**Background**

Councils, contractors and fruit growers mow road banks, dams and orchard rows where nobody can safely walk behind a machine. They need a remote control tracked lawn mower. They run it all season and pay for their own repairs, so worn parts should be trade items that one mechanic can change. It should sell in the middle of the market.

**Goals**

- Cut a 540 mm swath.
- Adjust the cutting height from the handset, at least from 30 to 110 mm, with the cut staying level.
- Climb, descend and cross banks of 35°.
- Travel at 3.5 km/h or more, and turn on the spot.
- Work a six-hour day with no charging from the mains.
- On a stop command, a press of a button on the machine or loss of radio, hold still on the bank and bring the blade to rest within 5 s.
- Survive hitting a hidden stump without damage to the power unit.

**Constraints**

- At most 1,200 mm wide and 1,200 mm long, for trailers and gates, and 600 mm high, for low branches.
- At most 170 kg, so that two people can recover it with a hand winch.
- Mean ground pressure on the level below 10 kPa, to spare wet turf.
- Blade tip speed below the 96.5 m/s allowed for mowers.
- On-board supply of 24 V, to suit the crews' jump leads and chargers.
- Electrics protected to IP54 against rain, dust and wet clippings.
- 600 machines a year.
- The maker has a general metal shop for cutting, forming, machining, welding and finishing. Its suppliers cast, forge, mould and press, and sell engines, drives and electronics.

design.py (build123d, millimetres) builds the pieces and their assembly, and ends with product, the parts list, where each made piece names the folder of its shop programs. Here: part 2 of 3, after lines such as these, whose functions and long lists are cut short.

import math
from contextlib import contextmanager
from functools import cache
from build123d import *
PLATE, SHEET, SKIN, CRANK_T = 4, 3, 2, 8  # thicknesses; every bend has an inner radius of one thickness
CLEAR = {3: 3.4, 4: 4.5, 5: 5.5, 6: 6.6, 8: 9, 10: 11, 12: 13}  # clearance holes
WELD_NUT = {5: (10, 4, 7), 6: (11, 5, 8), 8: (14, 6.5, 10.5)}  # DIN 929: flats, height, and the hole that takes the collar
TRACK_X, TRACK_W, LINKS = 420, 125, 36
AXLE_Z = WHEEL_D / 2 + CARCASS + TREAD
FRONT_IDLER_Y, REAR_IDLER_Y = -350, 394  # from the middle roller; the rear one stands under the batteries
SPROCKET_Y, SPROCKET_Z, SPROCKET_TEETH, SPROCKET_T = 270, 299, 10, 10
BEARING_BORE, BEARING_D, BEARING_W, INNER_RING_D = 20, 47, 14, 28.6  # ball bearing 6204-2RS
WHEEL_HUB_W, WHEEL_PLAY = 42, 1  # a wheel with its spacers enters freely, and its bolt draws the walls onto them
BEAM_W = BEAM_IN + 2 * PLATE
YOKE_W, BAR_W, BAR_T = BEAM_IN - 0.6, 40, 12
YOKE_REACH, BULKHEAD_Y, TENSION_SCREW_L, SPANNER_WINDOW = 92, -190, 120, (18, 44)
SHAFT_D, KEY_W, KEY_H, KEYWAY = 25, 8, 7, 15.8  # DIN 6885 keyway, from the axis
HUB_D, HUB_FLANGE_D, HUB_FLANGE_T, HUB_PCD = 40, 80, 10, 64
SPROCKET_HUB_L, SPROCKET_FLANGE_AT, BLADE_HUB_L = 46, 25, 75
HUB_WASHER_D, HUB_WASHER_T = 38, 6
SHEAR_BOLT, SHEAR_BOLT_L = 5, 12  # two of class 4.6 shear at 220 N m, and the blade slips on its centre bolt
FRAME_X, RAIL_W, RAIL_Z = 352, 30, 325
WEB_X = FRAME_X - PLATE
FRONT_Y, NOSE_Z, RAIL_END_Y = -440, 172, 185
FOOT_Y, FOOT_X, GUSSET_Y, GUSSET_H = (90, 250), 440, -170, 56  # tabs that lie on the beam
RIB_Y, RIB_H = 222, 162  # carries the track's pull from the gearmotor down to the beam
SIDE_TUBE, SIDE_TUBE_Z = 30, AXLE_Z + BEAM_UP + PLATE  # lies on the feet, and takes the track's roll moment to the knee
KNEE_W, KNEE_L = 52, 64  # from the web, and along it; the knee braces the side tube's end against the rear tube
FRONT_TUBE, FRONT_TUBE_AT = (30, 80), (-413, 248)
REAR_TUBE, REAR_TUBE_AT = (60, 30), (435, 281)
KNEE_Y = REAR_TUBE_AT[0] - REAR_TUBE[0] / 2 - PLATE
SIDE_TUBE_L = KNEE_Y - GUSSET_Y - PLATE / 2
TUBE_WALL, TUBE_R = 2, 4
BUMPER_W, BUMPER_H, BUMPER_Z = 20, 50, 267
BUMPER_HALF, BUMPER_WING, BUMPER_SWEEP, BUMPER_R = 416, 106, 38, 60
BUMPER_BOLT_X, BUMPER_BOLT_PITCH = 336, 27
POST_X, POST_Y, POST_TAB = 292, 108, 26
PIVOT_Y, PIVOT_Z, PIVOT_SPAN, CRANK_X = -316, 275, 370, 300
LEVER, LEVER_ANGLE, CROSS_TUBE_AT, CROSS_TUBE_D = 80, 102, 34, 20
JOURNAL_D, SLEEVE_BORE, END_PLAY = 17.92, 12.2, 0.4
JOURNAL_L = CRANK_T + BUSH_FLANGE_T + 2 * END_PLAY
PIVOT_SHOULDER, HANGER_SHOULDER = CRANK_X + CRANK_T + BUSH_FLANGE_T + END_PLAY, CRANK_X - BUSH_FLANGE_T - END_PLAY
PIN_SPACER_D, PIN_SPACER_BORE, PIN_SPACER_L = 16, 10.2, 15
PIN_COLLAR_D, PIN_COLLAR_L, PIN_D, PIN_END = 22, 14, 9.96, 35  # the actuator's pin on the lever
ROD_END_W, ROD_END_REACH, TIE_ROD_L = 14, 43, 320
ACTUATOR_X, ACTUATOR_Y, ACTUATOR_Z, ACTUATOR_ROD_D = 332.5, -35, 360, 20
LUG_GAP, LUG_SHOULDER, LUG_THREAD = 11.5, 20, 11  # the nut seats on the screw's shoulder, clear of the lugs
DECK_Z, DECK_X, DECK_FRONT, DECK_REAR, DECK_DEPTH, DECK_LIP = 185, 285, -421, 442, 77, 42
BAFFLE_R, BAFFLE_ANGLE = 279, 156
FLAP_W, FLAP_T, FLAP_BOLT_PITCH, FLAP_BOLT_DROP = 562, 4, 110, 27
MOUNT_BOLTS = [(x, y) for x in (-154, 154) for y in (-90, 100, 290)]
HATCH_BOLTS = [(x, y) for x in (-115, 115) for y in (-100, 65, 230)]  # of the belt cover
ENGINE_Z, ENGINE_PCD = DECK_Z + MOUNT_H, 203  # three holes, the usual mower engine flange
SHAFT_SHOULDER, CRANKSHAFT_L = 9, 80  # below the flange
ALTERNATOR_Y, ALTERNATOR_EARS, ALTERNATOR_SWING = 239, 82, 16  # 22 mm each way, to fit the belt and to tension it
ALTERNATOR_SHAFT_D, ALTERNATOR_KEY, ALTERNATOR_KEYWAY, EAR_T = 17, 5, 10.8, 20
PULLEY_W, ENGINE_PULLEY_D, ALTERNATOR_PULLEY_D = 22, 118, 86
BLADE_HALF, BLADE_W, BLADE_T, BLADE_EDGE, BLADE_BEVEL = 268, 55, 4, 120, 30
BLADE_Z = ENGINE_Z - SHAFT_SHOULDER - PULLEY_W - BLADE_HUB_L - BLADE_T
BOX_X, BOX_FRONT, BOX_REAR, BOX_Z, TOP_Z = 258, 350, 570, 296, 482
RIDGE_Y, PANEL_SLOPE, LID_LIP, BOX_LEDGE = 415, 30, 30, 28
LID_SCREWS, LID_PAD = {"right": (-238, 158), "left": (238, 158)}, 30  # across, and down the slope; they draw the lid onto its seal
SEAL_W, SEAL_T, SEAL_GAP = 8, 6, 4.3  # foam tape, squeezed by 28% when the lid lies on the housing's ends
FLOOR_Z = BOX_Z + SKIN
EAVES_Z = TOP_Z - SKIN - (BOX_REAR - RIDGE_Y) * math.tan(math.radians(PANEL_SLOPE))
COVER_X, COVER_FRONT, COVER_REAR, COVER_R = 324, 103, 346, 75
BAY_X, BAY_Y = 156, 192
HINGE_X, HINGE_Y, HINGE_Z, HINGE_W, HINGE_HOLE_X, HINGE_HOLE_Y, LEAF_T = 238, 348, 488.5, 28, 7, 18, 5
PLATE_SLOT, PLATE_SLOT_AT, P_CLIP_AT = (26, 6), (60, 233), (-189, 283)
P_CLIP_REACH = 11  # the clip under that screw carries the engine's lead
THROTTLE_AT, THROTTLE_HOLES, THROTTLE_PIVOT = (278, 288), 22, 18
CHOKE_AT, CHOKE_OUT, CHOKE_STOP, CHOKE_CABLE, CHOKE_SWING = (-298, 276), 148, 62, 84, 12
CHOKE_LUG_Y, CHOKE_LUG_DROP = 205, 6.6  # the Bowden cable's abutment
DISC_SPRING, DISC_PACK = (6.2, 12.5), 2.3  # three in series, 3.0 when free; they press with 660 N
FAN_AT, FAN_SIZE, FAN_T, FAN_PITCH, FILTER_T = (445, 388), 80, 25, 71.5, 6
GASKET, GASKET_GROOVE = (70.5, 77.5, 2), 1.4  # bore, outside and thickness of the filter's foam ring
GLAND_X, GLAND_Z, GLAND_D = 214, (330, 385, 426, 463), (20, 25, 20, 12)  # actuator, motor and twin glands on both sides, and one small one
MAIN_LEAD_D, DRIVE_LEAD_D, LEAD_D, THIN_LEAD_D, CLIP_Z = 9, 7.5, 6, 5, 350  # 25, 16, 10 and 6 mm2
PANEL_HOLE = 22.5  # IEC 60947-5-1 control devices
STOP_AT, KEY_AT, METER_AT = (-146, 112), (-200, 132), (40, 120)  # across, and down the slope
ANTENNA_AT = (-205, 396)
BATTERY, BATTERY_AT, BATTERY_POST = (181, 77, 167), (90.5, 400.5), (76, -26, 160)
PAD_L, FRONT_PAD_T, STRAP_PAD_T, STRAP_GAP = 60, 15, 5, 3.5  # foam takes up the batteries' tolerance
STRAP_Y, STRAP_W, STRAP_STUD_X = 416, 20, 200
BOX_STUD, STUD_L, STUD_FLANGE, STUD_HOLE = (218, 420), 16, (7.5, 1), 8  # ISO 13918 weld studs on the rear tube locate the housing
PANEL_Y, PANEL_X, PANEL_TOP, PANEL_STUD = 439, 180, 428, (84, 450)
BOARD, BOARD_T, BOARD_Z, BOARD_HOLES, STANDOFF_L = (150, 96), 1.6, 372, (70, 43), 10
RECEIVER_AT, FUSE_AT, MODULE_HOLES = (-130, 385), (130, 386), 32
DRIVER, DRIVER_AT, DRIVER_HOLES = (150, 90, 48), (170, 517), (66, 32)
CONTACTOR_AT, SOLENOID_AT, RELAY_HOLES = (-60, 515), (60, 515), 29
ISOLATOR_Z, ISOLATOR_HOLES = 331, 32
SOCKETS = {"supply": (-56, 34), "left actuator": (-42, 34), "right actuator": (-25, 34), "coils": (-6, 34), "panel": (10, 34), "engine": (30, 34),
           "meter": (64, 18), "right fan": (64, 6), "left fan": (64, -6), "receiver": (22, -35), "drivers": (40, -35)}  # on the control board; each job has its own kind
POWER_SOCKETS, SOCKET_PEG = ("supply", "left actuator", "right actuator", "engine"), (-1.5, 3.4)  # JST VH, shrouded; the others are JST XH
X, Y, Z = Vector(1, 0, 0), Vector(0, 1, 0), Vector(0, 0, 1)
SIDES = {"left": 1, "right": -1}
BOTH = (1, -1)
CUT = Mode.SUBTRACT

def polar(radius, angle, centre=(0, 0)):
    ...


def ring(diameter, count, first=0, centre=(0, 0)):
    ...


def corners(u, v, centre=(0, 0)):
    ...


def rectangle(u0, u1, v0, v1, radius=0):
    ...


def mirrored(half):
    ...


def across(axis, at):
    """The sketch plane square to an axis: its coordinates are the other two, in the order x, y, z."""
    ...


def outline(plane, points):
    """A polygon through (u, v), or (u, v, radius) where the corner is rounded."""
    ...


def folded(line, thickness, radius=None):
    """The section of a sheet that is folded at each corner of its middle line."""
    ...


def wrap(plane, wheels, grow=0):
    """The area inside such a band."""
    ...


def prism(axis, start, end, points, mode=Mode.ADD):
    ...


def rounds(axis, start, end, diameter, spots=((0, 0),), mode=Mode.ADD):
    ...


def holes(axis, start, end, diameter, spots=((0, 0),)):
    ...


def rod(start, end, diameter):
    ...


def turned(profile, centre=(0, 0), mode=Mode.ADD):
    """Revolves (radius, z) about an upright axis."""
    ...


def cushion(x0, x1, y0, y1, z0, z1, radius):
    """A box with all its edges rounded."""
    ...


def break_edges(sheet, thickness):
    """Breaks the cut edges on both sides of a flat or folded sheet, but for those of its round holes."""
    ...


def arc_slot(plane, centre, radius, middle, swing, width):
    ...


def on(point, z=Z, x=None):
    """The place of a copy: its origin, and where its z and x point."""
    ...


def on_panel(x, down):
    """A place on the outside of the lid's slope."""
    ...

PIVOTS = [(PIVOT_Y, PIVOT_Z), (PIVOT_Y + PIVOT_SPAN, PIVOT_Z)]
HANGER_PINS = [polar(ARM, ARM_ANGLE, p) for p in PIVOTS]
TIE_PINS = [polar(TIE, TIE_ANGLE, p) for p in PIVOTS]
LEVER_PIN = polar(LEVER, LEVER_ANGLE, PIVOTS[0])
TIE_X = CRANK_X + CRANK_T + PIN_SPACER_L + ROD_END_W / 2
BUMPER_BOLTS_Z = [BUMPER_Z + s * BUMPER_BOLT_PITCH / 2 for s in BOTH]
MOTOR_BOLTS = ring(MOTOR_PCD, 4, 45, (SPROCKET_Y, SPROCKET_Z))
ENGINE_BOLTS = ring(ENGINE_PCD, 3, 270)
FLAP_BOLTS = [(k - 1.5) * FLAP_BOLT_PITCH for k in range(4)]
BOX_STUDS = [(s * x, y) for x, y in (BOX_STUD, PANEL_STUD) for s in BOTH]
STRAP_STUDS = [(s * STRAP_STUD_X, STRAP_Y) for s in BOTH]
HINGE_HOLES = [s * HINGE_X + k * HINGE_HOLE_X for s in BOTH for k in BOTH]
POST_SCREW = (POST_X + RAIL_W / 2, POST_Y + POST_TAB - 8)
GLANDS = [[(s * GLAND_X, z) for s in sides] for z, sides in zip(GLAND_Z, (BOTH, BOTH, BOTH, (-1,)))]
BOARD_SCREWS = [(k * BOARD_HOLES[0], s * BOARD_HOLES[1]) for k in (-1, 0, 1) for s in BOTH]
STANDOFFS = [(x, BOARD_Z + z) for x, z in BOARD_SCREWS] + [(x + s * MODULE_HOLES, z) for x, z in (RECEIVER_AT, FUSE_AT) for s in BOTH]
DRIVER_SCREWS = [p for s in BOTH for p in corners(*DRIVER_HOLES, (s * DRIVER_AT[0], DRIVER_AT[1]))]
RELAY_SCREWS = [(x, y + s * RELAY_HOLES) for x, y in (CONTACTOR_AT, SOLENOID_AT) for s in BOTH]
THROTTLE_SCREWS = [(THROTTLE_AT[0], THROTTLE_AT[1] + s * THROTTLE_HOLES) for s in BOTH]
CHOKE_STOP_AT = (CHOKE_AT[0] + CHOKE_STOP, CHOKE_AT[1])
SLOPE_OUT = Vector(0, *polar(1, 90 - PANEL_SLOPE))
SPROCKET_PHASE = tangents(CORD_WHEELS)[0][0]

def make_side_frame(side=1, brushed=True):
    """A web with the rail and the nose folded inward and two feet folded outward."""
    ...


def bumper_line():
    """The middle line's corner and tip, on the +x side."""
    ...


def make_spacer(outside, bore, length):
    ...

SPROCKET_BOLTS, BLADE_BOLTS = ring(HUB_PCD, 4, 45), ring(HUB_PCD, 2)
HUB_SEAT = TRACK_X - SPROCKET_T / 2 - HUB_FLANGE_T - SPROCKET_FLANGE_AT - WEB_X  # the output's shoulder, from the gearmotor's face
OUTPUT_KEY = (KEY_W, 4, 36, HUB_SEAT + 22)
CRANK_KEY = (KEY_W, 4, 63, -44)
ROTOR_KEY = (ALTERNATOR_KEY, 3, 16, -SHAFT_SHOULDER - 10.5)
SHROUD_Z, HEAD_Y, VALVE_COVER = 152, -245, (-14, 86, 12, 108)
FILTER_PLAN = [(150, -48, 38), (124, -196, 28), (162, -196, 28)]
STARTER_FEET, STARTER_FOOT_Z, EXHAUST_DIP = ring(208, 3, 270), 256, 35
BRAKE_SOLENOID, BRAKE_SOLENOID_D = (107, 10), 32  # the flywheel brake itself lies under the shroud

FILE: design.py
def make_engine_block():
    with BuildPart() as block:
        turned([(0, 0), (ENGINE_PCD / 2 + 13, 0), (ENGINE_PCD / 2 + 13, 24, 3), (98, 26), (96, 46), (0, 46)])
        prism(Z, 24, SHROUD_Z, rectangle(-94, 94, -98, 66, 40))
        prism(Y, HEAD_Y, -90, rectangle(-44, 70, 22, 104, 20))
        for k in range(11):  # cooling fins
            prism(Y, -112 - 9 * k, -109 - 9 * k, rectangle(-68, 86, 10, 126, 16))
        prism(Y, HEAD_Y, -212, rectangle(-72, 90, 10, 128, 14))
        rounds(X, -96, 98, 30, [(-200, 78)])  # exhaust and inlet ports
        turned([(0, 36), (30, 36, 5), (30, 128), (20, 140), (0, 140)], (-122, 16))  # starter motor
        rounds(Y, 40, 58, 6, [(-130, 60)])  # its stud
        rounds(Y, 60, 78, 6, [(-48, 60), (-20, 100)])  # earth stud, and the plug for the ignition stop, the fuel valve and the brake's solenoid
        rounds(Z, 84, 132, BRAKE_SOLENOID_D, [BRAKE_SOLENOID])  # holds the flywheel brake off only while it has current
        rounds(Z, 132, SHROUD_Z, 8, [BRAKE_SOLENOID])  # its plunger
        rod((-84, 50, 40), (-150, 84, 180), 20)  # oil filler
        rod((-150, 84, 180), (-159, 88.5, 199), 34)
        holes(Z, 0, 100, 32.1)
        holes(Z, 0, 20, 8, ENGINE_BOLTS)
    return block.part


def shroud_plan(z, grow):
    return wrap(across(Z, z), [(0, 0, 130), (-66, -199, 36), (54, -199, 36)], grow)


def make_engine_shroud():
    """Blower housing, recoil starter, tank and air filter."""
    with BuildPart() as shroud:
        loft([shroud_plan(SHROUD_Z, -4), shroud_plan(SHROUD_Z + 14, 0), shroud_plan(218, -3), shroud_plan(240, -14)], ruled=True)
        prism(X, -140, 140, [(-250, 184), (-208, 208, 30), (-96, 236, 120), (10, 242), (-250, 260)], CUT)  # the nose falls forward
        loft([outline(across(Y, y), [(x - half, z), (x + half, z), (x + half + 16, z + 20), (x - half - 16, z + 20)])  # a sunk panel between two broad ridges
              for x, y, z, half in ((0, -30, 230, 88), (-2, -110, 222, 72), (-6, -206, 198, 44), (-6, -240, 180, 38))], ruled=True, mode=CUT)
        turned([(0, 215), (102, 215), (99, 244), (86, 298, 7), (44, 300), (42, 302), (0, 302)])
        with BuildPart(mode=Mode.PRIVATE) as slots:  # air slots of the recoil starter
            for low in (250, 264, 278):
                revolve(outline(Plane.XZ, rectangle(80, 110, low, low + 9)), Axis.Z, 24)
            for inner in (49, 60, 71):
                revolve(outline(Plane.XZ, rectangle(inner, inner + 6, 292, 305)), Axis.Z, 24)
        with PolarLocations(0, 12, 3):
            add(slots.part, mode=CUT)
        rounds(Z, 215, STARTER_FOOT_Z, 16, STARTER_FEET)
        cushion(-112, 150, 68, 168, 122, 232, 26)  # tank
        turned([(0, 215), (27, 215), (27, 252), (36, 254), (36, 280, 5), (0, 281)], (116, 92))  # filler neck and cap
        rounds(Z, 256, 276, 6, ring(70, 12, 0, (116, 92)))
        rod((-60, 60, 262), (-102, 102, 276), 22)  # starter rope's guide and grip
        rod((-136, 88, 262), (-74, 128, 298), 22)
        loft([wrap(across(Z, z), FILTER_PLAN, grow) for z, grow in ((128, -2), (150, 0), (190, 0), (200, -5), (205, -14))], ruled=True)
        extrude(wrap(across(Z, 152), FILTER_PLAN, 1.5), 4)  # the rim of the filter's cover
        turned([(0, 200), (18, 200), (16, 214, 3), (0, 214)], (152, -66))  # its knob
        rounds(Z, 200, 210, 5, ring(34, 8, 0, (152, -66)))
        rod((-46, -226, 142), (-52, -258, 142), 24)  # spark plug cap
        rod((-46, -228, 142), (-46, -200, 160), 12)
        with BuildLine() as lead:  # its lead
            Spline((-54, -244, 142), (-64, -243, 160), (-42, -242, 176), (-16, -240, 156), (-14, -222, 158))
        with BuildSketch(Plane(lead.line @ 0, z_dir=lead.line % 0)):
            Circle(3)
        sweep(path=lead.line)
    return shroud.part


def make_starter_nut():
    with BuildPart() as nut:
        rounds(Z, 0, 1, 13)
        hexagon(FLATS[6], 1, 6)
    return nut.part


def make_valve_cover():
    x0, x1, z0, z1 = VALVE_COVER
    with BuildPart() as cover:
        prism(Y, HEAD_Y - 5, HEAD_Y, rectangle(*VALVE_COVER, 10))
        loft([outline(across(Y, HEAD_Y - out), rectangle(x0 + inset, x1 - inset, z0 + inset, z1 - inset, 20)) for out, inset in ((5, 8), (25, 14))])
        rounds(Y, HEAD_Y - 10, HEAD_Y - 5, 9, [(x, z) for x in (x0 + 7, x1 - 7) for z in (z0 + 7, z1 - 7)])
    return cover.part


def make_muffler():
    """In its guard. The outlet is a deflector, which turns the gas forward and down, away from the actuator."""
    outlet = (-196, 104)
    with BuildPart() as muffler:
        cushion(-190, -96, HEAD_Y, -121, 37, 149, 14)
        prism(Z, 92, 94, rectangle(-191.5, -96, HEAD_Y - 1.5, -119.5, 15))  # the seam of its two halves
        with BuildSketch(across(Y, HEAD_Y)):
            with Locations(*[(-143, z) for z in (58, 70, 82, 104, 116, 128)]):
                SlotOverall(60, 5)
        extrude(amount=-2, mode=CUT)
        rounds(X, -228, -188, 36, [outlet])
        holes(X, -226, -192, 32, [outlet])
        with Locations(Plane((-210, *outlet), z_dir=(0, *polar(1, 180 + EXHAUST_DIP)))):
            Cylinder(13, 20, align=(Align.CENTER, Align.CENTER, Align.MIN), mode=CUT)
    return muffler.part


def make_carburettor():
    """With its float bowl, inlet elbow and the governor's control box."""
    with BuildPart() as carburettor:
        rounds(X, 98, 166, 36, [(-200, 78)])
        turned([(0, 26), (8, 26), (9, 34), (22, 36, 4), (23, 70), (0, 70)], (126, -200))
        rounds(Z, 10, 26, 18, [(126, -200)])  # the fuel valve, which is open only while it has current
        prism(Z, 92, 104, rectangle(100, 160, -222, -180, 4))
        prism(Z, 62, 128, rectangle(160, 180, -214, -160, 6))
        cushion(178, 238, -186, -140, 66, 112, 6)
    return carburettor.part


def make_alternator():
    with BuildPart() as alternator:
        with BuildSketch():
            SlotCenterToCenter(2 * ALTERNATOR_EARS, 24)
        extrude(amount=EAR_T)
        turned([(0, 0), (60, 0), (60, 42), (63, 42), (63, 70), (60, 70), (60, 112, 12), (0, 112)])
        with Locations((0, 0, 86)), PolarLocations(60, 16):
            Box(8, 9, 22, mode=CUT)
        rounds(Z, 112, 126, 6, [(30, 18), (30, -6)])  # output studs
        holes(Z, 0, 80, 22.1)
        holes(Z, 0, EAR_T, 8.4, [(s * ALTERNATOR_EARS, 0) for s in BOTH])
    return alternator.part


# ---------------------------------------------------------------- housing
def make_housing_tray():
    mid, ledge = SKIN / 2, TOP_Z - SHEET - SKIN / 2
    with BuildPart() as tray:
        prism(X, -BOX_X, BOX_X, folded([(BOX_FRONT - BOX_LEDGE, ledge), (BOX_FRONT + mid, ledge), (BOX_FRONT + mid, BOX_Z + mid),
                                        (BOX_REAR - mid, BOX_Z + mid), (BOX_REAR - mid, EAVES_Z - 2)], SKIN))
        holes(Z, ledge - mid, ledge + mid, CLEAR[4], [(x, HINGE_Y - HINGE_HOLE_Y) for x in HINGE_HOLES])
        for thread, spots in zip(GLAND_D, GLANDS):
            holes(Y, BOX_FRONT, BOX_FRONT + SKIN, thread + 0.4, spots)
        holes(Z, BOX_Z, FLOOR_Z, STUD_HOLE, BOX_STUDS)
        holes(Z, BOX_Z, FLOOR_Z, 6, STRAP_STUDS)
        holes(Z, BOX_Z, FLOOR_Z, CLEAR[5], DRIVER_SCREWS + RELAY_SCREWS)
        holes(Y, BOX_REAR - SKIN, BOX_REAR, 45, [(0, ISOLATOR_Z)])
        holes(Y, BOX_REAR - SKIN, BOX_REAR, CLEAR[5], [(s * ISOLATOR_HOLES, ISOLATOR_Z) for s in BOTH])
    return tray.part


def make_housing_end():
    with BuildPart() as end:
        prism(X, 0, SKIN, [(BOX_FRONT, BOX_Z, 2 * SKIN), (BOX_REAR, BOX_Z, 2 * SKIN), (BOX_REAR, EAVES_Z, 3), (RIDGE_Y, TOP_Z - SKIN, 3), (BOX_FRONT, TOP_Z - SKIN, 2)])
        for radius, swing in ((12, 28), (22, 43), (32, 48)):  # the round vent
            for angle in (30, 150, 270):
                extrude(arc_slot(Plane.YZ, FAN_AT, radius, angle, swing, 6), SKIN, mode=CUT)
        holes(X, 0, SKIN, CLEAR[4], corners(FAN_PITCH / 2, FAN_PITCH / 2, FAN_AT))
    return end.part


def make_housing_lid(brushed=True):
    mid, slope = SKIN / 2, math.radians(PANEL_SLOPE)
    ridge, back = RIDGE_Y + mid * math.tan(slope / 2), BOX_REAR + mid
    eaves = TOP_Z - mid - (back - ridge) * math.tan(slope)
    with BuildPart() as lid:
        prism(X, -BOX_X - SKIN, BOX_X + SKIN, folded([(BOX_FRONT + 1, TOP_Z - mid), (ridge, TOP_Z - mid), (back, eaves), (back, eaves - LID_LIP)], SKIN))
        holes(Z, TOP_Z - SKIN, TOP_Z, CLEAR[4], [(x, HINGE_Y + HINGE_HOLE_Y) for x in HINGE_HOLES])
        holes(Z, TOP_Z - SKIN, TOP_Z, CLEAR[6], [ANTENNA_AT])
        with Locations(*[on_panel(*at) for at in LID_SCREWS.values()]):
            Cylinder(CLEAR[6] / 2, 3 * SKIN, mode=CUT)
        with Locations(*[on_panel(*at) for at in (STOP_AT, KEY_AT, METER_AT)]):
            Cylinder(PANEL_HOLE / 2, 3 * SKIN, mode=CUT)
        if brushed:
            break_edges(lid, SKIN)
    return lid.part


def rim_frame(depth, thickness, rear_bar, pad=0):
    """A frame just inside the housing's walls; its top lies that far under the lid."""
    mid, slope = depth + thickness / 2, math.radians(PANEL_SLOPE)
    front, ridge = (BOX_FRONT + SKIN, TOP_Z - SKIN - mid), (RIDGE_Y - mid * math.tan(slope / 2), TOP_Z - SKIN - mid)
    run = (BOX_REAR - SKIN - ridge[0] - thickness / 2 * math.sin(slope)) / math.cos(slope)
    with BuildPart() as frame:
        for s in BOTH:
            prism(X, s * (BOX_X - SEAL_W), s * BOX_X, folded([front, ridge, polar(run, -PANEL_SLOPE, ridge)], thickness))
        prism(X, -BOX_X, BOX_X, folded([front, polar(SEAL_W, 0, front)], thickness))
        prism(X, -BOX_X, BOX_X, folded([polar(run - back, -PANEL_SLOPE, ridge) for back in (rear_bar, 0)], thickness))
        if pad:  # the rear corners carry the nuts of the lid's screws
            for s in BOTH:
                prism(X, s * (BOX_X - pad), s * BOX_X, folded([polar(run - back, -PANEL_SLOPE, ridge) for back in (pad, 0)], thickness))
            with Locations(*[on_panel(*at) * Pos(0, 0, -SKIN - mid) for at in LID_SCREWS.values()]):
                Cylinder(WELD_NUT[5][2] / 2, 2 * thickness, mode=CUT)
    return frame.part


def make_seal_frame():
    return rim_frame(SEAL_GAP, SKIN, SEAL_W + 6, LID_PAD)


def make_lid_seal():
    return rim_frame(SEAL_GAP - SEAL_T, SEAL_T, SEAL_W)


def make_top_plate(brushed=True):
    half = [(BAY_X, BAY_Y, 8), (BAY_X, COVER_FRONT + 30, 20), (BAY_X + 44, COVER_FRONT, 20), (COVER_X, COVER_FRONT, 4), (COVER_X, COVER_REAR, COVER_R)]
    with BuildPart() as plate:
        prism(Z, -SHEET, 0, mirrored(half))
        holes(Z, -SHEET, 0, CLEAR[4], [(x, HINGE_Y - HINGE_HOLE_Y) for x in HINGE_HOLES])
        holes(Z, -SHEET, 0, CLEAR[5], [*((s * POST_SCREW[0], POST_SCREW[1]) for s in BOTH), *THROTTLE_SCREWS, CHOKE_STOP_AT, P_CLIP_AT])
        holes(Z, -SHEET, 0, CLEAR[6], [CHOKE_AT])
        holes(Z, -SHEET, 0, 12, [THROTTLE_AT])
        with BuildSketch():
            with Locations(PLATE_SLOT_AT):
                SlotOverall(*PLATE_SLOT)
        extrude(amount=-SHEET, mode=CUT)
        if brushed:
            break_edges(plate, SHEET)
    return plate.part


def make_hinge_leaf(fixed):
    """About the pin, along x. The fixed leaf has the outer knuckles and the pin."""
    way, low, half = -1 if fixed else 1, TOP_Z - HINGE_Z, HINGE_W / 2
    with BuildPart() as leaf:
        prism(Z, low, low + LEAF_T, rectangle(-half, half, way * 6.5, way * (HINGE_HOLE_Y + 8), 2))
        for start, end in ((-half, -7), (7, half)) if fixed else ((-6.8, 6.8),):
            rounds(X, start, end, 12)
            prism(X, start, end, [(0, 0), (way * 3, low), (way * 10, low), (way * 10, low + LEAF_T), (way * 3, 5)])
        rounds(X, -half, half, 5 if fixed else 5.05, mode=Mode.ADD if fixed else CUT)
        holes(Z, low, 6, CLEAR[4], [(s * HINGE_HOLE_X, way * HINGE_HOLE_Y) for s in BOTH])
    return leaf.part


def make_battery_strap():
    mid = SHEET / 2
    x = BATTERY_AT[0] + BATTERY[0] / 2 + STRAP_GAP + mid
    half = [(x, BATTERY[2] + STRAP_GAP + mid), (x, mid), (STRAP_STUD_X + 10, mid)]
    with BuildPart() as strap:
        prism(Y, -STRAP_W / 2, STRAP_W / 2, folded([(-u, v) for u, v in half[::-1]] + half, SHEET))
        holes(Z, 0, SHEET, CLEAR[6], [(s * STRAP_STUD_X, 0) for s in BOTH])
    return strap.part


def make_pad(width, thickness):
    with BuildPart() as pad:
        prism(Z, 0, thickness, rectangle(-PAD_L / 2, PAD_L / 2, -width / 2, width / 2))
    return pad.part


def make_electrics_panel():
    """Keeps the batteries in their place, and carries the control board, the receiver and the fuse."""
    mid = SKIN / 2
    with BuildPart() as panel:
        prism(X, -PANEL_X, PANEL_X, folded([(PANEL_Y + mid, PANEL_TOP), (PANEL_Y + mid, FLOOR_Z + mid), (PANEL_STUD[1] + 12, FLOOR_Z + mid)], SKIN))
        holes(Z, FLOOR_Z, FLOOR_Z + SKIN, CLEAR[6], BOX_STUDS[2:])
        holes(Y, PANEL_Y, PANEL_Y + SKIN, 4.2, STANDOFFS)
    return panel.part


def make_choke_lever():
    with BuildPart() as lever:
        prism(Z, 0, PLATE, [(-CHOKE_OUT, -6), (-24, -6, 20), (-10, -11, 10), (20, -11, 20), (CHOKE_STOP - 8, -24, 6), (CHOKE_CABLE + 8, -24, 14),
                            (CHOKE_CABLE + 8, 24, 14), (CHOKE_STOP - 8, 24, 6), (20, 11, 20), (-10, 11, 10), (-24, 6, 20), (-CHOKE_OUT, 6)])
        holes(Z, 0, PLATE, 6.3)
        holes(Z, 0, PLATE, 4, [(CHOKE_CABLE, 0)])
        extrude(arc_slot(Plane.XY, (0, 0), CHOKE_STOP, 0, CHOKE_SWING - 0.2, CLEAR[5]), PLATE, mode=CUT)
    return lever.part


def make_cable_lug():
    with BuildPart() as lug:
        prism(Z, 0, PLATE, [(-10, CHOKE_LUG_DROP), (-10, -8, 6), (10, -8, 6), (10, CHOKE_LUG_DROP)])
        holes(Z, 0, PLATE, 6.2)
    return lug.part


def make_cable_adjuster():
    with BuildPart() as adjuster:
        hexagon(8, 0, 8)
        rounds(Z, -24, 0, 6)
        holes(Z, -24, 8, 2)
        holes(Z, 2, 8, 4.6)
    return adjuster.part


def make_choke_grip():
    with BuildPart() as grip:
        turned([(0, -38), (7.5, -38), (11, 8, 3), (0, 8)])
        prism(Z, -38, 0, rectangle(-5.8, 5.8, 0.07 - PLATE / 2, PLATE / 2 - 0.07), CUT)  # stretches 3% over the lever
    return grip.part


def make_throttle_base():
    with BuildPart() as base:
        prism(Z, 0, 3, rectangle(-22, 22, -30, 30, 8))
        for s in BOTH:
            prism(X, s * 2.5, s * 7, [(-15, 3), (15, 3), (9, THROTTLE_PIVOT + 8, 7), (-9, THROTTLE_PIVOT + 8, 7)])
        rounds(X, -7, 7, 6, [(0, THROTTLE_PIVOT)])
        holes(Z, 0, 3, CLEAR[5], [(0, s * THROTTLE_HOLES) for s in BOTH])
        holes(Z, 0, 3, 5)
    return base.part


def make_throttle_lever():
    with BuildPart() as lever:
        prism(X, -2.45, 2.45, rectangle(-7, 7, -9, 32, 6))
        holes(X, -3, 3, 6.05)
        turned([(0, 13), (6, 13), (9, 34), (0, 34)])
        cushion(-26, 26, -9, 9, 30, 43, 6)
    return lever.part


# ---------------------------------------------------------------- electrics
def make_control_board():
    with BuildPart() as board:
        prism(Z, 0, BOARD_T, rectangle(-BOARD[0] / 2, BOARD[0] / 2, -BOARD[1] / 2, BOARD[1] / 2))
        holes(Z, 0, BOARD_T, 3.2, BOARD_SCREWS)
        holes(Z, 0, BOARD_T, 1.4, [(SOCKETS[name][0] + SOCKET_PEG[0], SOCKETS[name][1] + SOCKET_PEG[1]) for name in POWER_SOCKETS])
    return board.part


def make_battery():
    (length, width, height), (x, y, z) = BATTERY, BATTERY_POST
    with BuildPart() as battery:
        cushion(-length / 2, length / 2, -width / 2, width / 2, 0, height, 3)
        for s in BOTH:
            prism(Z, z - 8, height, rectangle(s * (x - 14), s * length, -width, y + 12), CUT)
        rounds(Z, z - 8, z, 14, [(s * x, y) for s in BOTH])
    return battery.part


def make_motor_driver():
    length, width, height = DRIVER
    with BuildPart() as driver:
        prism(Z, 0, height - 14, rectangle(-length / 2, length / 2, -width / 2, width / 2, 3))
        with Locations((0, 12, height - 7)), GridLocations(10, 0, 15, 1):
            Box(2.5, width - 30, 14)
        prism(Z, height - 14, height - 6, rectangle(-60, 60, 3 - width / 2, 19 - width / 2))  # terminal strip and plugs
        holes(Z, 0, 12, 5, corners(*DRIVER_HOLES))
    return driver.part


def make_power_relay(can, height):
    """The contactor and the starter solenoid: a can on a foot, two studs and two coil tabs."""
    with BuildPart() as relay:
        with BuildSketch():
            SlotCenterToCenter(2 * RELAY_HOLES, 18, rotation=90)
        extrude(amount=12)
        turned([(0, 0), (can / 2, 0), (can / 2, height, 3), (0, height)])
        rounds(Z, height, height + 14, 6, [(s * 11, 0) for s in BOTH])
        rounds(Z, height, height + 8, 4, [(0, s * 13) for s in BOTH])
        holes(Z, 0, 12, 5, [(0, s * RELAY_HOLES) for s in BOTH])
    return relay.part


def make_module(length, width, height, studs=()):
    """A small case with two ears."""
    with BuildPart() as module:
        prism(Z, 0, 2, rectangle(-MODULE_HOLES - 5, MODULE_HOLES + 5, -7, 7, 3))
        prism(Z, 0, height, rectangle(-length / 2, length / 2, -width / 2, width / 2, 3))
        if studs:
            rounds(Z, height, height + 10, 6, studs)
        holes(Z, 0, 2, CLEAR[3], [(s * MODULE_HOLES, 0) for s in BOTH])
    return module.part


def make_fan():
    half, screws = FAN_SIZE / 2, corners(FAN_PITCH / 2, FAN_PITCH / 2)
    with BuildPart() as fan:
        prism(Z, 0, FAN_T, rectangle(-half, half, -half, half, 3))
        holes(Z, 0, FAN_T, FAN_SIZE - 4)
        rounds(Z, 2, FAN_T, 32)
        with Locations((0, 0, FAN_T / 2)), PolarLocations(27, 7):
            Box(24, 18, 1.2, rotation=(40, 0, 0))
        holes(Z, 0, FAN_T, 4.4, screws)
    return fan.part


def make_vent_filter():
    """A frame with a filter mat; the mat is drawn solid."""
    half = FAN_SIZE / 2
    with BuildPart() as cassette:
        prism(Z, 0, FILTER_T, rectangle(-half, half, -half, half, 3))
        holes(Z, 2, FILTER_T, GASKET[0] - 2)
        add(make_washer(*GASKET[:2], GASKET_GROOVE), mode=CUT)
        holes(Z, 0, FILTER_T, CLEAR[4], corners(FAN_PITCH / 2, FAN_PITCH / 2))
    return cassette.part


def make_isolator():
    with BuildPart() as isolator:
        with BuildSketch():
            SlotCenterToCenter(2 * ISOLATOR_HOLES, 16)
            Circle(26)
        extrude(amount=4)
        turned([(0, -32), (22, -32), (22, 0), (14, 4), (12, 18), (0, 18)])
        prism(Z, 18, 30, rectangle(-5, 5, -12, 26, 4))
        rounds(Z, -46, -32, 8, [(s * 11, 0) for s in BOTH])
        holes(Z, 0, 4, CLEAR[5], [(s * ISOLATOR_HOLES, 0) for s in BOTH])
    return isolator.part


BEZEL = [(15, 0), (15, 5), (13, 8)]
STOP_HEAD = [(15, 0), (15, 9), (9, 10), (9, 21), (20, 22), (20, 30, 2), (12, 34)]


def make_panel_device(head, key=False):
    """A 22 mm device: its head (radius, z) in front of the panel, its thread and contacts behind."""
    with BuildPart() as device:
        turned([(0, -44), (10, -44), (10, -16), (11, -16), (11, 0), *head, (0, head[-1][1])])
        if key:
            prism(X, -1.5, 1.5, rectangle(-11, 11, head[-1][1] - 1, head[-1][1] + 20, 5))
    return device.part


def make_antenna():
    with BuildPart() as antenna:
        turned([(0, -10), (3, -10), (3, 0), (5, 0), (5, 4), (2, 8), (1.5, 36), (0, 36)])
    return antenna.part


def make_gland(thread, lead, spots=((0, 0),)):
    """As tightened on its cables."""
    radius = thread / 2
    with BuildPart() as gland:
        hexagon(thread + 4, 0, 4)
        turned([(0, -9), (radius, -9), (radius, 6), (radius + 1.5, 6), (radius + 1.5, 18), (radius - 2, 23), (0, 23)])
        holes(Z, -9, 23, lead, spots)
    return gland.part


def make_cable_clip():
    """Grips an edge at x = 0, and ties a cable that runs along z."""
    with BuildPart() as clip:
        prism(Z, -4, 4, rectangle(-12, 8, -5, 5, 2))
        prism(Z, -SHEET / 2, SHEET / 2, rectangle(0, 8, -5, 5), CUT)
        holes(Z, -4, 4, LEAD_D, [(-6, 0)])
    return clip.part


def make_p_clip():
    """Hangs under z = 0 on its screw, round a lead that runs along y."""
    loop = (-P_CLIP_REACH, -THIN_LEAD_D / 2 - 1.5)
    with BuildPart() as clip:
        prism(Z, -2, 0, rectangle(-P_CLIP_REACH, 6, -6, 6))
        rounds(Y, -6, 6, THIN_LEAD_D + 3, [loop])
        holes(Y, -6, 6, THIN_LEAD_D, [loop])
        holes(Z, -2, 0, CLEAR[5])
    return clip.part


# ---------------------------------------------------------------- standard parts
# Every screw that has no locknut is set with medium threadlocker, but for the lid's two; not drawn
FLATS = {4: 7, 5: 8, 6: 10, 8: 13, 10: 16, 12: 18}
HEX_HEAD = {5: 3.5, 6: 4, 8: 5.3, 10: 6.4, 12: 7.5}
ROUND_HEAD = {3: (5.6, 2.4), 4: (7.6, 2.2), 5: (9.5, 2.75), 6: (10.5, 3.3)}
LOCKNUT = {4: (3.2, 5), 5: (4.7, 6.2), 6: (5.2, 7), 8: (6.8, 9.2), 10: (8.4, 11.4), 12: (10.8, 14.4)}
THIN_NUT, TENSION_NUT = {5: 2.5, 6: 3, 10: 5}, 10.8
WASHER = {5: (5.3, 10, 1), 6: (6.4, 12, 1.6), 8: (8.4, 16, 1.6), 12: (13, 24, 2.5)}
WIDE_WASHER = {6: (6.4, 18, 1.6), 10: (10.5, 30, 2.5)}
THICK_WASHER = {8: (8.4, 23, 4), 12: (13, 30, 6)}


def hexagon(flats, start, end, mode=Mode.ADD):
    prism(Z, start, end, ring(flats / math.cos(math.radians(30)), 6), mode)


def make_bolt(thread, length):
    with BuildPart() as bolt:
        hexagon(FLATS[thread], 0, HEX_HEAD[thread])
        rounds(Z, -length, 0, thread)
    return bolt.part


def make_screw(thread, length):
    head, height = ROUND_HEAD[thread]
    with BuildPart() as screw:
        turned([(0, -length), (thread / 2, -length), (thread / 2, 0), (head / 2, 0), (head / 2, height / 4), (head / 4, height), (0, height)])
    return screw.part


def make_carriage_bolt(thread, length):
    with BuildPart() as bolt:
        turned([(0, -length), (thread / 2, -length), (thread / 2, 0), (10, 0), (10, 1), (6, 3.6, 8), (0, 4.4)])
        prism(Z, 0.2 - SHEET, 0, rectangle(-thread / 2 - 0.1, thread / 2 + 0.1, -thread / 2 - 0.1, thread / 2 + 0.1, 0.8))
    return bolt.part


def make_stud(head, height):
    """M6, standing on its head at z = 0."""
    with BuildPart() as stud:
        rounds(Z, 0, STUD_L, 6)
        rounds(Z, 0, height, head)
    return stud.part


def make_lug_screw():
    end = -LUG_SHOULDER - LUG_THREAD
    with BuildPart() as screw:
        turned([(0, end), (3, end), (3, -LUG_SHOULDER), (3.99, -LUG_SHOULDER), (3.99, 0), (6.5, 0), (6.5, 5.5, 1), (0, 5.5)])
        hexagon(4, 2.5, 5.5, CUT)
    return screw.part


def make_nut(thread, flats, height, collar=0):
    with BuildPart() as nut:
        hexagon(flats, 0, height)
        if collar:
            turned([(0, height), (0.47 * flats, height), (0.4 * flats, collar), (0, collar)])
        holes(Z, 0, max(height, collar), thread)
    return nut.part


def make_weld_nut(thread):
    flats, height, hole = WELD_NUT[thread]
    with BuildPart() as nut:
        hexagon(flats, 0, height)
        rounds(Z, -0.8, 0, hole - 0.1)
        holes(Z, -0.8, height, thread)
    return nut.part


def make_locknut(thread):
    return make_nut(thread, FLATS[thread], *LOCKNUT[thread])


def make_thin_nut(thread):
    return make_nut(thread, FLATS[thread], THIN_NUT[thread])


def make_washer(bore, outside, thickness):
    return make_spacer(outside, bore, thickness)


def make_disc_springs():
    """The pack as it is fitted, nearly flat; drawn as one ring."""
    return make_washer(*DISC_SPRING, DISC_PACK)


def make_tie_rod():
    with BuildPart() as tie:
        rounds(Z, -TIE_ROD_L, 0, 10)
    return tie.part


# ---------------------------------------------------------------- assembly, in the order in which it goes together
places, bodies, joins, order = {}, {"frame": []}, [], []
benches = [order]


def place(piece, at, body="frame"):
    """Records a copy and gives its name."""
    places.setdefault(piece, []).append(at)
    name = f"{piece}-{len(places[piece])}"
    bodies.setdefault(body, []).append(name)
    return name


def step(names, way=None, travel=40, then=None):
    """then: a second move outward, where the straight way ends among other pieces."""
    moves = {"path": [list(way * travel), list(then)]} if then else {"from": list(Vector(way)), "travel": travel} if way else {}
    benches[-1].append({"put": names, **moves})
    return names


def fit(piece, at, way=None, travel=40, body="frame", **held):
    """Puts one copy on from that way; weld= or press= names the copies that hold it."""
    name, = step([place(piece, at, body)], way, travel)
    joins.extend([name, other, how] for how, others in held.items() for other in others)
    return name


@contextmanager
def bench(name, way=None, travel=100):
    """What is built aside, and then put on as one."""
    benches.append([])
    yield
    order.append({"group": name, "steps": benches.pop()})
    step(["@" + name], way, travel)


def screw_on(piece, points, way, body="frame", travel=25, then=None):
    """Screws, nuts or washers of one kind, each seated at its point and put on from that way."""
    return step([place(piece, on(point, way), body) for point in points], way, travel, then)


def bolt(piece, points, way, body="frame", grip=None, reach=25):
    """Screws that go in from that way, and their locknuts if a grip is given."""
    thread, length = piece.split()[-1].split("x")
    names = screw_on(piece, points, way, body, int(length) + reach)
    if grip:
        screw_on(f"Locknut {thread}", [Vector(point) - way * grip for point in points], -way, body, reach)
    return names

def build_side(name, s):
    web = fit(f"{name.capitalize()} side frame", Pos())
    for z in BUMPER_BOLTS_Z:
        fit("Weld nut M8", on((s * BUMPER_BOLT_X, FRONT_Y + PLATE, z), Y, Z), Y, weld=[web])
    with bench(f"{name} beam", -Z):
        beam = fit("Track beam", Pos(s * TRACK_X, 0, AXLE_Z))
        fit("Bulkhead", on((s * TRACK_X, BULKHEAD_Y, AXLE_Z), Y), -Z, 60, weld=[beam])
    joins.append([beam, web, "weld"])
    tube = fit("Side tube", on((s * (FRAME_X + SIDE_TUBE / 2), KNEE_Y - SIDE_TUBE_L / 2, SIDE_TUBE_Z + SIDE_TUBE / 2), Z, Y), s * X, 100, weld=[web])
    for piece, y in (("Gusset", GUSSET_Y), ("Motor rib", RIB_Y), ("Tube cap", KNEE_Y + PLATE / 2)):
        fit(piece, on((s * FRAME_X, y + s * PLATE / 2, SIDE_TUBE_Z), -s * Y, s * X), s * X, 100, weld=[web, tube])
    for x in (ACTUATOR_X - LUG_GAP / 2 - PLATE, ACTUATOR_X + LUG_GAP / 2):
        fit("Actuator lug", on((s * x, ACTUATOR_Y, ACTUATOR_Z), s * X, s * Y), Z, weld=[web])
    fit(f"{name.capitalize()} cover post", Pos(), Z, weld=[web])
    return web


def build_frame():
    with bench("left side"):
        left = build_side("left", 1)
    tubes = [fit("Front tube", Pos(0, *FRONT_TUBE_AT), -X, 60, weld=[left]), fit("Rear tube", Pos(0, *REAR_TUBE_AT), -X, 60, weld=[left])]
    with bench("right side", -X):
        right = build_side("right", -1)
    joins.extend([tube, right, "weld"] for tube in tubes)
    joins.extend([stud, tubes[1], "weld"] for stud in screw_on("Weld stud", [(*p, BOX_Z) for p in BOX_STUDS], Z))
    for s, web in zip(BOTH, (left, right)):
        fit("Knee", on((s * WEB_X, KNEE_Y + PLATE - KNEE_L / 2, SIDE_TUBE_Z + PLATE), Z, -s * X), -Y, weld=[web, tubes[1]])


def fit_wheel(wheel, s, y, spacer="Wheel spacer", body="frame"):
    """Each spacer is pressed into its loose bearing, whose inner ring lies on the anvil. A sleeve over the spacer then presses
    the outer ring into the wheel. The wheel goes into the beam as one, and a through bolt clamps it."""
    at = lambda out: Vector(s * TRACK_X + out, y, AXLE_Z)
    with bench(wheel, -Z, 160):
        hub = fit("Wheel", on(at(0), X), body=wheel)
        for k in BOTH:
            seat = on(at(k * (WHEEL_HUB_W / 2 - BEARING_W)), k * X)
            with bench(f"{wheel} {'outboard' if k == s else 'inboard'} bearing", k * X, 40):
                outer, inner = step([place("Bearing outer ring", seat, wheel), place("Bearing inner ring", seat, body)])
                fit(spacer, on(at(k * WHEEL_HUB_W / 2), k * X), k * X, body=body, press=[inner])
            joins.append([outer, hub, "press"])
    face = BEAM_W / 2 + THICK_WASHER[12][2]
    for k in BOTH:
        screw_on("Thick washer M12", [at(k * BEAM_W / 2)], k * X, body)
    bolt("Bolt M12x110", [at(s * face)], s * X, body, 2 * face)


def fit_tensioner(name, s):
    """The screw is fast in the yoke. The nut before the bulkhead pushes it forward, and the one behind locks it."""
    at = lambda y, out=0: Vector(s * TRACK_X + out, y, AXLE_Z)
    yoke = f"{name} yoke"
    with bench(yoke, -Y, 260):
        block = fit("Yoke block", on(at(FRONT_IDLER_Y + YOKE_REACH), Y), body=yoke)
        for k in BOTH:
            fit("Yoke arm", on(at(FRONT_IDLER_Y, k * (YOKE_W / 2 - PLATE)), k * X), k * X, body=yoke, weld=[block])
        bolt(f"Bolt M12x{TENSION_SCREW_L}", [at(FRONT_IDLER_Y + YOKE_REACH)], -Y, yoke)
        fit("Nut M12", on(at(BULKHEAD_Y), -Y), Y, 80, f"{name} tension nut")
    screw_on("Nut M12", [at(BULKHEAD_Y + BAR_T)], Y, f"{name} lock nut", 60)


def output_place(s):
    return on((s * WEB_X, SPROCKET_Y, SPROCKET_Z), s * X, (0, *polar(1, SPROCKET_PHASE)))


def fit_gearmotor(name, s):
    output = output_place(s)
    step([place("Gearmotor", on(output.position, s * X, s * Y)), place("Gearmotor output", output, f"{name} sprocket")], -s * X, 100)
    screw_on("Thick washer M8", [(s * FRAME_X, *p) for p in MOTOR_BOLTS], s * X)
    bolt("Bolt M8x25", [(s * (FRAME_X + THICK_WASHER[8][2]), *p) for p in MOTOR_BOLTS], s * X)


def fit_sprocket(name, s):
    output, body = output_place(s), f"{name} sprocket"
    along = lambda z, u=0, v=0: (output * Pos(u, v, z)).position
    fit("Output key", output * Pos(SHAFT_D / 2 - OUTPUT_KEY[1], 0, OUTPUT_KEY[3]), (0, *polar(1, SPROCKET_PHASE)), body=body)
    fit("Sprocket hub", output * Pos(0, 0, HUB_SEAT), s * X, 60, body)
    screw_on("Hub washer", [along(HUB_SEAT + SPROCKET_HUB_L)], s * X, body)
    bolt("Bolt M10x25", [along(HUB_SEAT + SPROCKET_HUB_L + HUB_WASHER_T)], s * X, body)
    seat = HUB_SEAT + SPROCKET_FLANGE_AT + HUB_FLANGE_T
    fit("Sprocket", output * Pos(0, 0, seat), s * X, 60, body)
    bolt("Bolt M8x20", [along(seat + SPROCKET_T, *p) for p in SPROCKET_BOLTS], s * X, body)


def crank_place(s, pivot):
    return on((s * (CRANK_X + CRANK_T / 2) - CRANK_T / 2, *pivot), X, Y)


def press_bushes(crank, s, k, body):
    for x, point, way, sleeve, holder in ((PIVOT_SHOULDER, PIVOTS[k], s * X, "Pivot sleeve", "frame"), (HANGER_SHOULDER, HANGER_PINS[k], -s * X, "Hanger sleeve", "deck")):
        shoulder = Vector(s * x, *point)
        fit("Bush", on(shoulder - way * END_PLAY, -way), way, body=body, press=[crank])
        fit(sleeve, on(shoulder, -way), way, body=holder)


def fit_tie_rod(name, s):
    body, cranks = f"{name} tie rod", ("front cranks", f"{name} rear crank")
    pins, outside = [Vector(s * TIE_X, *p) for p in TIE_PINS], CRANK_X + CRANK_T
    for point, crank in zip(TIE_PINS, cranks):
        screw_on("Pin spacer", [(s * outside, *point)], s * X, crank)
    with bench(body, s * X, 60):
        fit("Tie rod", on(pins[0] + Y * (PIVOT_SPAN - TIE_ROD_L) / 2, -Y), body=body)
        for pin, crank, way in zip(pins, cranks, (Y, -Y)):
            fit("Thin nut M10", on(pin + way * ROD_END_REACH, way), -way, body=body)
            step([place("Rod end", on(pin, X, way), body), place("Rod end ball", on(pin, X), crank)], -way)
    for pin, crank in zip(pins, cranks):
        bolt("Bolt M10x50", [pin + s * X * ROD_END_W / 2], s * X, crank, ROD_END_W + PIN_SPACER_L + CRANK_T)


def fit_linkage():
    with bench("lift linkage", -Z, 400):
        with bench("front cranks"):
            tube = fit("Cross tube", Pos(0, *polar(CROSS_TUBE_AT, LEVER_ANGLE, PIVOTS[0])), body="front cranks")
            fronts = [fit("Front crank", crank_place(s, PIVOTS[0]), s * X, body="front cranks", weld=[tube]) for s in BOTH]
        for front, (name, s) in zip(fronts, SIDES.items()):
            press_bushes(front, s, 0, "front cranks")
            with bench(f"{name} rear crank", s * X):
                press_bushes(fit("Rear crank", crank_place(s, PIVOTS[1]), body=f"{name} rear crank"), s, 1, f"{name} rear crank")
            fit_tie_rod(name, s)
    for s in BOTH:
        face = PIVOT_SHOULDER - JOURNAL_L
        bolt("Bolt M12x75", [(s * FRAME_X, *p) for p in PIVOTS], s * X)
        screw_on("Washer M12", [(s * face, *p) for p in PIVOTS], -s * X)
        screw_on("Locknut M12", [(s * (face - WASHER[12][2]), *p) for p in PIVOTS], -s * X)


ACTUATOR_WAY = (Vector(0, *LEVER_PIN) - Vector(0, ACTUATOR_Y, ACTUATOR_Z)).normalized()


def fit_actuator(name, s):
    """The rod slides onto the lever's pin, and the case swings down between the lugs."""
    eye, end = Vector(s * ACTUATOR_X, ACTUATOR_Y, ACTUATOR_Z), Vector(s * (CRANK_X + CRANK_T + PIN_END), *LEVER_PIN)
    screw_on("Lever pin", [end - s * X * PIN_END], s * X, "front cranks", 80)
    screw_on("Locknut M12", [(s * CRANK_X, *LEVER_PIN)], -s * X, "front cranks", 24, Z * 200)
    step([place("Actuator", on(eye, ACTUATOR_WAY, -s * X), f"{name} actuator"),
          place("Actuator rod", on((s * ACTUATOR_X, *LEVER_PIN), ACTUATOR_WAY, X), f"{name} actuator rod")], s * X, 120)
    benches[-1][-1]["turn"] = {"at": list(end), "axis": list(X), "angle": 20}
    head = eye + s * X * (LUG_GAP / 2 + PLATE)
    screw_on("Lug screw", [head], s * X, travel=60)
    screw_on("Locknut M6", [head - s * X * LUG_SHOULDER], -s * X, travel=14, then=Z * 100)
    screw_on("Wide washer M6", [end], s * X, "front cranks")
    bolt("Screw M6x10", [end + s * X * WIDE_WASHER[6][2]], s * X, "front cranks")


def build_power_unit():
    engine, alternator, under = Pos(0, 0, ENGINE_Z), Pos(0, ALTERNATOR_Y, ENGINE_Z), ENGINE_Z - SHEET
    pulley = -SHAFT_SHOULDER - PULLEY_W
    fit("Engine mount", engine, body="deck")
    parts = [place(part, engine, "deck") for part in ("Engine block", "Engine shroud", "Valve cover", "Muffler", "Carburettor")]
    nuts = [place("Starter nut", engine * Pos(*p, STARTER_FOOT_Z), "deck") for p in STARTER_FEET]
    step([*parts, *nuts, place("Crankshaft", engine, "blade")], Z, 120)
    screw_on("Thick washer M8", [(*p, under) for p in ENGINE_BOLTS], -Z, "deck", 50)
    bolt("Bolt M8x25", [(*p, under - THICK_WASHER[8][2]) for p in ENGINE_BOLTS], -Z, "deck")
    step([place("Alternator", alternator, "deck"), place("Alternator rotor", alternator, "alternator rotor")], Z, 260)
    ears = [Vector(s * ALTERNATOR_EARS, ALTERNATOR_Y, under) for s in BOTH]
    bolt("Carriage bolt M8x40", ears, -Z, "deck")
    screw_on("Washer M8", [p + Z * (SHEET + EAR_T) for p in ears], Z, "deck", 120)
    screw_on("Locknut M8", [p + Z * (SHEET + EAR_T + WASHER[8][2]) for p in ears], Z, "deck", 120)  # the belt is tensioned from above
    fit("Crankshaft key", engine * Pos(SHAFT_D / 2 - CRANK_KEY[1], 0, CRANK_KEY[3]), X, 20, "blade")
    fit("Engine pulley", engine * Pos(0, 0, pulley), -Z, 100, "blade")
    fit("Rotor key", alternator * Pos(ALTERNATOR_SHAFT_D / 2 - ROTOR_KEY[1], 0, ROTOR_KEY[3]), X, 20, "alternator rotor")
    fit("Alternator pulley", alternator * Pos(0, 0, pulley), -Z, 50, "alternator rotor")
    end = Vector(0, ALTERNATOR_Y, ENGINE_Z + pulley)
    screw_on("Thick washer M8", [end], -Z, "alternator rotor")
    bolt("Bolt M8x20", [end - Z * THICK_WASHER[8][2]], -Z, "alternator rotor")
    benches[-1].append({"put": [place("V-belt", engine * Pos(0, 0, pulley + PULLEY_W / 2), "deck")], "in_place": "wound"})  # endless: laid on with the alternator swung forward


def fit_deck():
    with bench("deck", -Z, 560):
        with bench("deck weldment"):
            shell = fit("Deck shell", Pos(0, 0, DECK_Z), body="deck")
            joins.extend([nut, shell, "weld"] for nut in screw_on("Weld nut M6", [(*p, DECK_Z) for p in HATCH_BOLTS], Z, "deck"))
            for angle in (90, 270):
                fit("Baffle", Pos(0, 0, DECK_Z - SHEET) * Rot(0, 0, angle - BAFFLE_ANGLE / 2), -Z, 100, "deck", weld=[shell])
            for s in BOTH:
                for pin in HANGER_PINS:
                    fit("Hanger", on((s * DECK_X, *pin), s * X, s * Y), s * X, body="deck", weld=[shell])
        with bench("power unit", Z, 160):
            build_power_unit()
        bolt("Bolt M8x20", [(*p, DECK_Z - SHEET) for p in MOUNT_BOLTS], -Z, "deck", 2 * SHEET)
        fit("Belt cover", Pos(0, 0, DECK_Z - 2 * SHEET), -Z, 100, "deck")
        bolt("Bolt M6x12", [(*p, DECK_Z - 2 * SHEET) for p in HATCH_BOLTS], -Z, "deck", reach=80)
        fit("Blade hub", Pos(0, 0, BLADE_Z + BLADE_T), -Z, 100, "blade")
        fit("Blade", Pos(0, 0, BLADE_Z), -Z, body="blade")
        bolt(f"Shear bolt M{SHEAR_BOLT}x{SHEAR_BOLT_L}", [(*p, BLADE_Z) for p in BLADE_BOLTS], -Z, "blade")
        screw_on("Wide washer M10", [(0, 0, BLADE_Z)], -Z, "blade")
        bolt("Bolt M10x55", [(0, 0, BLADE_Z - WIDE_WASHER[10][2])], -Z, "blade")
        for flap, y, way in (("Front flap", DECK_FRONT, -Y), ("Rear flap", DECK_REAR, Y)):
            row, level = Vector(0, y, DECK_Z - FLAP_BOLT_DROP), Z.cross(way)
            fit(flap, on(row, way, level), way, body="deck")
            fit("Flap strip", on(row + way * FLAP_T, way, level), way, body="deck")
            bolt("Bolt M6x20", [row + way * (FLAP_T + SHEET) + X * x for x in FLAP_BOLTS], way, "deck", FLAP_T + 2 * SHEET)
    for s in BOTH:
        face = HANGER_SHOULDER + JOURNAL_L
        screw_on("Washer M12", [(s * face, *p) for p in HANGER_PINS], s * X, "deck", 200)
        bolt("Bolt M12x45", [(s * (face + WASHER[12][2]), *p) for p in HANGER_PINS], s * X, "deck", reach=200)
        screw_on("Locknut M12", [(s * DECK_X, *p) for p in HANGER_PINS], -s * X, "deck", 22, Z * 300)


def on_standoffs(x, z):
    return on((x, PANEL_Y + STANDOFF_L, z), Y, -X)


def fit_housing():
    with bench("housing", Z):
        with bench("housing weldment"):
            tray = fit("Housing tray", Pos())
            ends = [fit("Housing end", Pos(s * (BOX_X + SKIN / 2) - SKIN / 2, 0, 0), s * X, weld=[tray]) for s in BOTH]
            rim = fit("Seal frame", Pos(), Z, 120, weld=[tray, *ends])
            for at in LID_SCREWS.values():
                fit("Weld nut M5", on_panel(*at) * Pos(0, 0, -SKIN - SEAL_GAP), SLOPE_OUT, weld=[rim])
        joins.extend([stud, tray, "press"] for stud in step([place("Strap stud", Pos(*p, BOX_Z)) for p in STRAP_STUDS], -Z))  # self-clinching
        for gland, nut, spots in zip(("Actuator gland", "Motor gland", "Twin gland", "Small gland"), ("Gland nut", "Motor gland nut", "Gland nut", "Small gland nut"), GLANDS):
            screw_on(gland, [(x, BOX_FRONT, z) for x, z in spots], -Y, travel=50)
            screw_on(nut, [(x, BOX_FRONT + SKIN, z) for x, z in spots], Y)
        fit("Isolator", on((0, BOX_REAR, ISOLATOR_Z), Y, -X), Y, 60)
        bolt("Screw M5x16", [(s * ISOLATOR_HOLES, BOX_REAR + 4, ISOLATOR_Z) for s in BOTH], Y, grip=4 + SKIN)
        step([*(place("Motor driver", Pos(s * DRIVER_AT[0], DRIVER_AT[1], FLOOR_Z)) for s in BOTH),
              place("Contactor", Pos(*CONTACTOR_AT, FLOOR_Z)), place("Starter solenoid", Pos(*SOLENOID_AT, FLOOR_Z))], -Y, 30, Z * 220)
        bolt("Screw M5x12", [(*p, BOX_Z) for p in DRIVER_SCREWS + RELAY_SCREWS], -Z)
        for s in BOTH:
            middle = s * (BOX_X - FILTER_T - FAN_T / 2)  # both fans blow toward -x: one in, one out
            face = on((s * BOX_X, *FAN_AT), -s * X)
            step([place("Filter gasket", face * Pos(0, 0, GASKET_GROOVE - GASKET[2]))], -s * X, 20, Z * 160)
            step([place("Vent filter", face)], -s * X, 20, Z * 160)
            step([place("Fan", on((middle + FAN_T / 2, *FAN_AT), -X))], -s * X, 20, Z * 160)
            bolt("Screw M4x40", [(s * (BOX_X + SKIN), *p) for p in corners(FAN_PITCH / 2, FAN_PITCH / 2, FAN_AT)], s * X, grip=SKIN + FILTER_T + FAN_T, reach=15)
            pad, = step([place("Front pad", on((s * BATTERY_AT[0], BOX_FRONT + SKIN, FLOOR_Z + BATTERY[2] / 2), Y))], Y, 20, Z * 160)
            joins.append([pad, tray, "glue"])
        fit("Lid seal", Pos(), Z, 120, glue=[rim])
    with bench("electrics panel", Z, 200):
        panel = fit("Electrics panel", Pos())
        joins.extend([standoff, panel, "press"] for standoff in screw_on("Standoff", [(x, PANEL_Y, z) for x, z in STANDOFFS], Y))  # self-clinching
        step([place("Control board", on_standoffs(0, BOARD_Z)), place("Receiver", on_standoffs(*RECEIVER_AT)), place("Fuse block", on_standoffs(*FUSE_AT))], Y)
        bolt("Screw M3x8", [(x, PANEL_Y + STANDOFF_L + (BOARD_T if k < len(BOARD_SCREWS) else 2), z) for k, (x, z) in enumerate(STANDOFFS)], Y)
    seats = [Vector(*p, FLOOR_Z + foot) for p, foot in zip(BOX_STUDS, (0, 0, SKIN, SKIN))]
    screw_on("Washer M6", seats, Z, travel=200)
    screw_on("Locknut M6", [seat + Z * WASHER[6][2] for seat in seats], Z, travel=200)
    for s in BOTH:
        fit("Battery", Pos(s * BATTERY_AT[0], BATTERY_AT[1], FLOOR_Z), Z, 200)
    with bench("battery strap", Z, 200):
        strap = fit("Battery strap", Pos(0, STRAP_Y, FLOOR_Z))
        for s in BOTH:
            fit("Strap pad", on((s * BATTERY_AT[0], STRAP_Y, FLOOR_Z + BATTERY[2] + STRAP_GAP), -Z), -Z, 200, glue=[strap])
            fit("Strap pad", on((s * (BATTERY[0] + STRAP_GAP), STRAP_Y, FLOOR_Z + BATTERY[2] / 2), -s * X, Z), Y, glue=[strap])
    screw_on("Locknut M6", [(*p, FLOOR_Z + SHEET) for p in STRAP_STUDS], Z, travel=200)
    for name, s in SIDES.items():
        fit("Cable clip", on((s * POST_X, POST_Y + SHEET / 2, CLIP_Z), Y, s * X), -s * X, 20, clamp=[f"{name.capitalize()} cover post-1"])


CHOKE_Z = TOP_Z - SHEET - THIN_NUT[6] - WASHER[6][2] - PLATE


def fit_top():
    under = TOP_Z - SHEET
    with bench("top plate", Z):
        plate, lug = fit("Top plate", Pos(0, 0, TOP_Z)), Vector(CHOKE_AT[0] + CHOKE_CABLE, CHOKE_LUG_Y, under - CHOKE_LUG_DROP)
        fit("Cable lug", on(lug, -Y), -Z, weld=[plate])
        with bench("cable adjuster", -Y):
            fit("Cable adjuster", on(lug - Y * 14, -Y))
            screw_on("Thin nut M6", [lug - Y * (PLATE + THIN_NUT[6])], Y)
        screw_on("Thin nut M6", [lug], Y, travel=15)
        step([place("Throttle base", Pos(*THROTTLE_AT, TOP_Z)), place("Throttle lever", Pos(*THROTTLE_AT, TOP_Z + THROTTLE_PIVOT), "throttle lever")], Z)
        bolt("Screw M5x16", [(*p, TOP_Z + 3) for p in THROTTLE_SCREWS], Z, grip=3 + SHEET)
        for screw, nut, point in (("Screw M6x25", "Thin nut M6", CHOKE_AT), ("Screw M5x16", "Thin nut M5", CHOKE_STOP_AT)):
            bolt(screw, [(*point, TOP_Z)], Z)
            screw_on(nut, [(*point, under)], -Z)
        screw_on("Nylon washer", [(*CHOKE_AT, under - THIN_NUT[6])], -Z)
        lever = fit("Choke lever", Pos(*CHOKE_AT, CHOKE_Z), -Z, body="choke lever")
        screw_on("Disc springs", [(*CHOKE_AT, CHOKE_Z)], -Z)
        screw_on("Thin nut M6", [(*CHOKE_AT, CHOKE_Z - DISC_PACK)], -Z)  # sets the springs, and is jammed by the locknut
        screw_on("Locknut M6", [(*CHOKE_AT, CHOKE_Z - DISC_PACK - THIN_NUT[6])], -Z)
        fit("Choke grip", on((CHOKE_AT[0] - CHOKE_OUT, CHOKE_AT[1], CHOKE_Z + PLATE / 2), -X), -X, 50, "choke lever", press=[lever])
        fit("P-clip", Pos(*P_CLIP_AT, under), -Z)
        bolt("Screw M5x16", [(*P_CLIP_AT, TOP_Z)], Z, grip=SHEET + 2)
    bolt("Screw M5x16", [(s * POST_SCREW[0], POST_SCREW[1], TOP_Z) for s in BOTH], Z, grip=2 * SHEET)
    with bench("lid", Z):
        fit("Housing lid", Pos(), body="lid")
        for device, at in (("Stop button", STOP_AT), ("Key switch", KEY_AT), ("Voltmeter", METER_AT)):
            fit(device, on_panel(*at), SLOPE_OUT, 60, "lid")
            screw_on("Panel nut", [on_panel(*at).position - SLOPE_OUT * SKIN], -SLOPE_OUT, "lid", 60)
        screw_on("Antenna", [(*ANTENNA_AT, TOP_Z)], Z, "lid")
        screw_on("Thin nut M6", [(*ANTENNA_AT, TOP_Z - SKIN)], -Z, "lid")
        for s in BOTH:
            pin = Pos(s * HINGE_X, HINGE_Y, HINGE_Z)
            step([place("Hinge fixed leaf", pin), place("Hinge moving leaf", pin, "lid")], Z)
        bolt("Screw M4x16", [(x, HINGE_Y + HINGE_HOLE_Y, TOP_Z + LEAF_T) for x in HINGE_HOLES], Z, "lid", LEAF_T + SKIN)
    bolt("Screw M4x16", [(x, HINGE_Y - HINGE_HOLE_Y, TOP_Z + LEAF_T) for x in HINGE_HOLES], Z, grip=LEAF_T + SHEET + SKIN)
    for name, at in LID_SCREWS.items():
        screw_on("Sealing washer", [on_panel(*at).position], SLOPE_OUT, f"{name} lid screw")
        bolt("Screw M5x16", [on_panel(*at).position + SLOPE_OUT * WASHER[5][2]], SLOPE_OUT, f"{name} lid screw")


def fit_bumper():
    y, (_, tip) = FRONT_Y - BUMPER_W / 2, bumper_line()
    seats = [Vector(s * BUMPER_BOLT_X, FRONT_Y - BUMPER_W, z) for s in BOTH for z in BUMPER_BOLTS_Z]
    with bench("bumper", -Y):
        bumper = fit("Bumper", Pos(0, y, BUMPER_Z))
        for s in BOTH:
            way = Vector(*polar(1, 90 - s * (90 - BUMPER_SWEEP)))
            fit("Tube plug", on((s * tip[0], y + tip[1], BUMPER_Z), way, Z.cross(way)), way, press=[bumper])
        screw_on("Crush sleeve", [seat + Y * TUBE_WALL for seat in seats], Y)
    bolt("Bolt M8x30", seats, -Y)


def build_mower():
    with bench("frame weldment"):
        build_frame()
    for name, s in SIDES.items():
        fit_tensioner(name, s)
        fit_wheel(f"{name} front idler", s, FRONT_IDLER_Y, "Yoke spacer", f"{name} yoke")
        fit_wheel(f"{name} roller", s, 0)
        fit_wheel(f"{name} rear idler", s, REAR_IDLER_Y)
        fit_gearmotor(name, s)
    fit_linkage()
    fit_deck()
    for name, s in SIDES.items():
        fit_sprocket(name, s)
        fit_actuator(name, s)
    for s in BOTH:
        order.append({"put": [place("Track", Pos(s * TRACK_X, 0, 0))], "in_place": "wound"})  # endless: levered on with the idler drawn back
    fit_housing()
    fit_top()
    fit_bumper()


def copies(piece, shape):
    return [at * shape for at in places[piece]]


if __name__ == "__main__":
    build_mower()
    assembly = Compound(children=[
        *copies("Left side frame", make_side_frame(1)),  # Left side frame
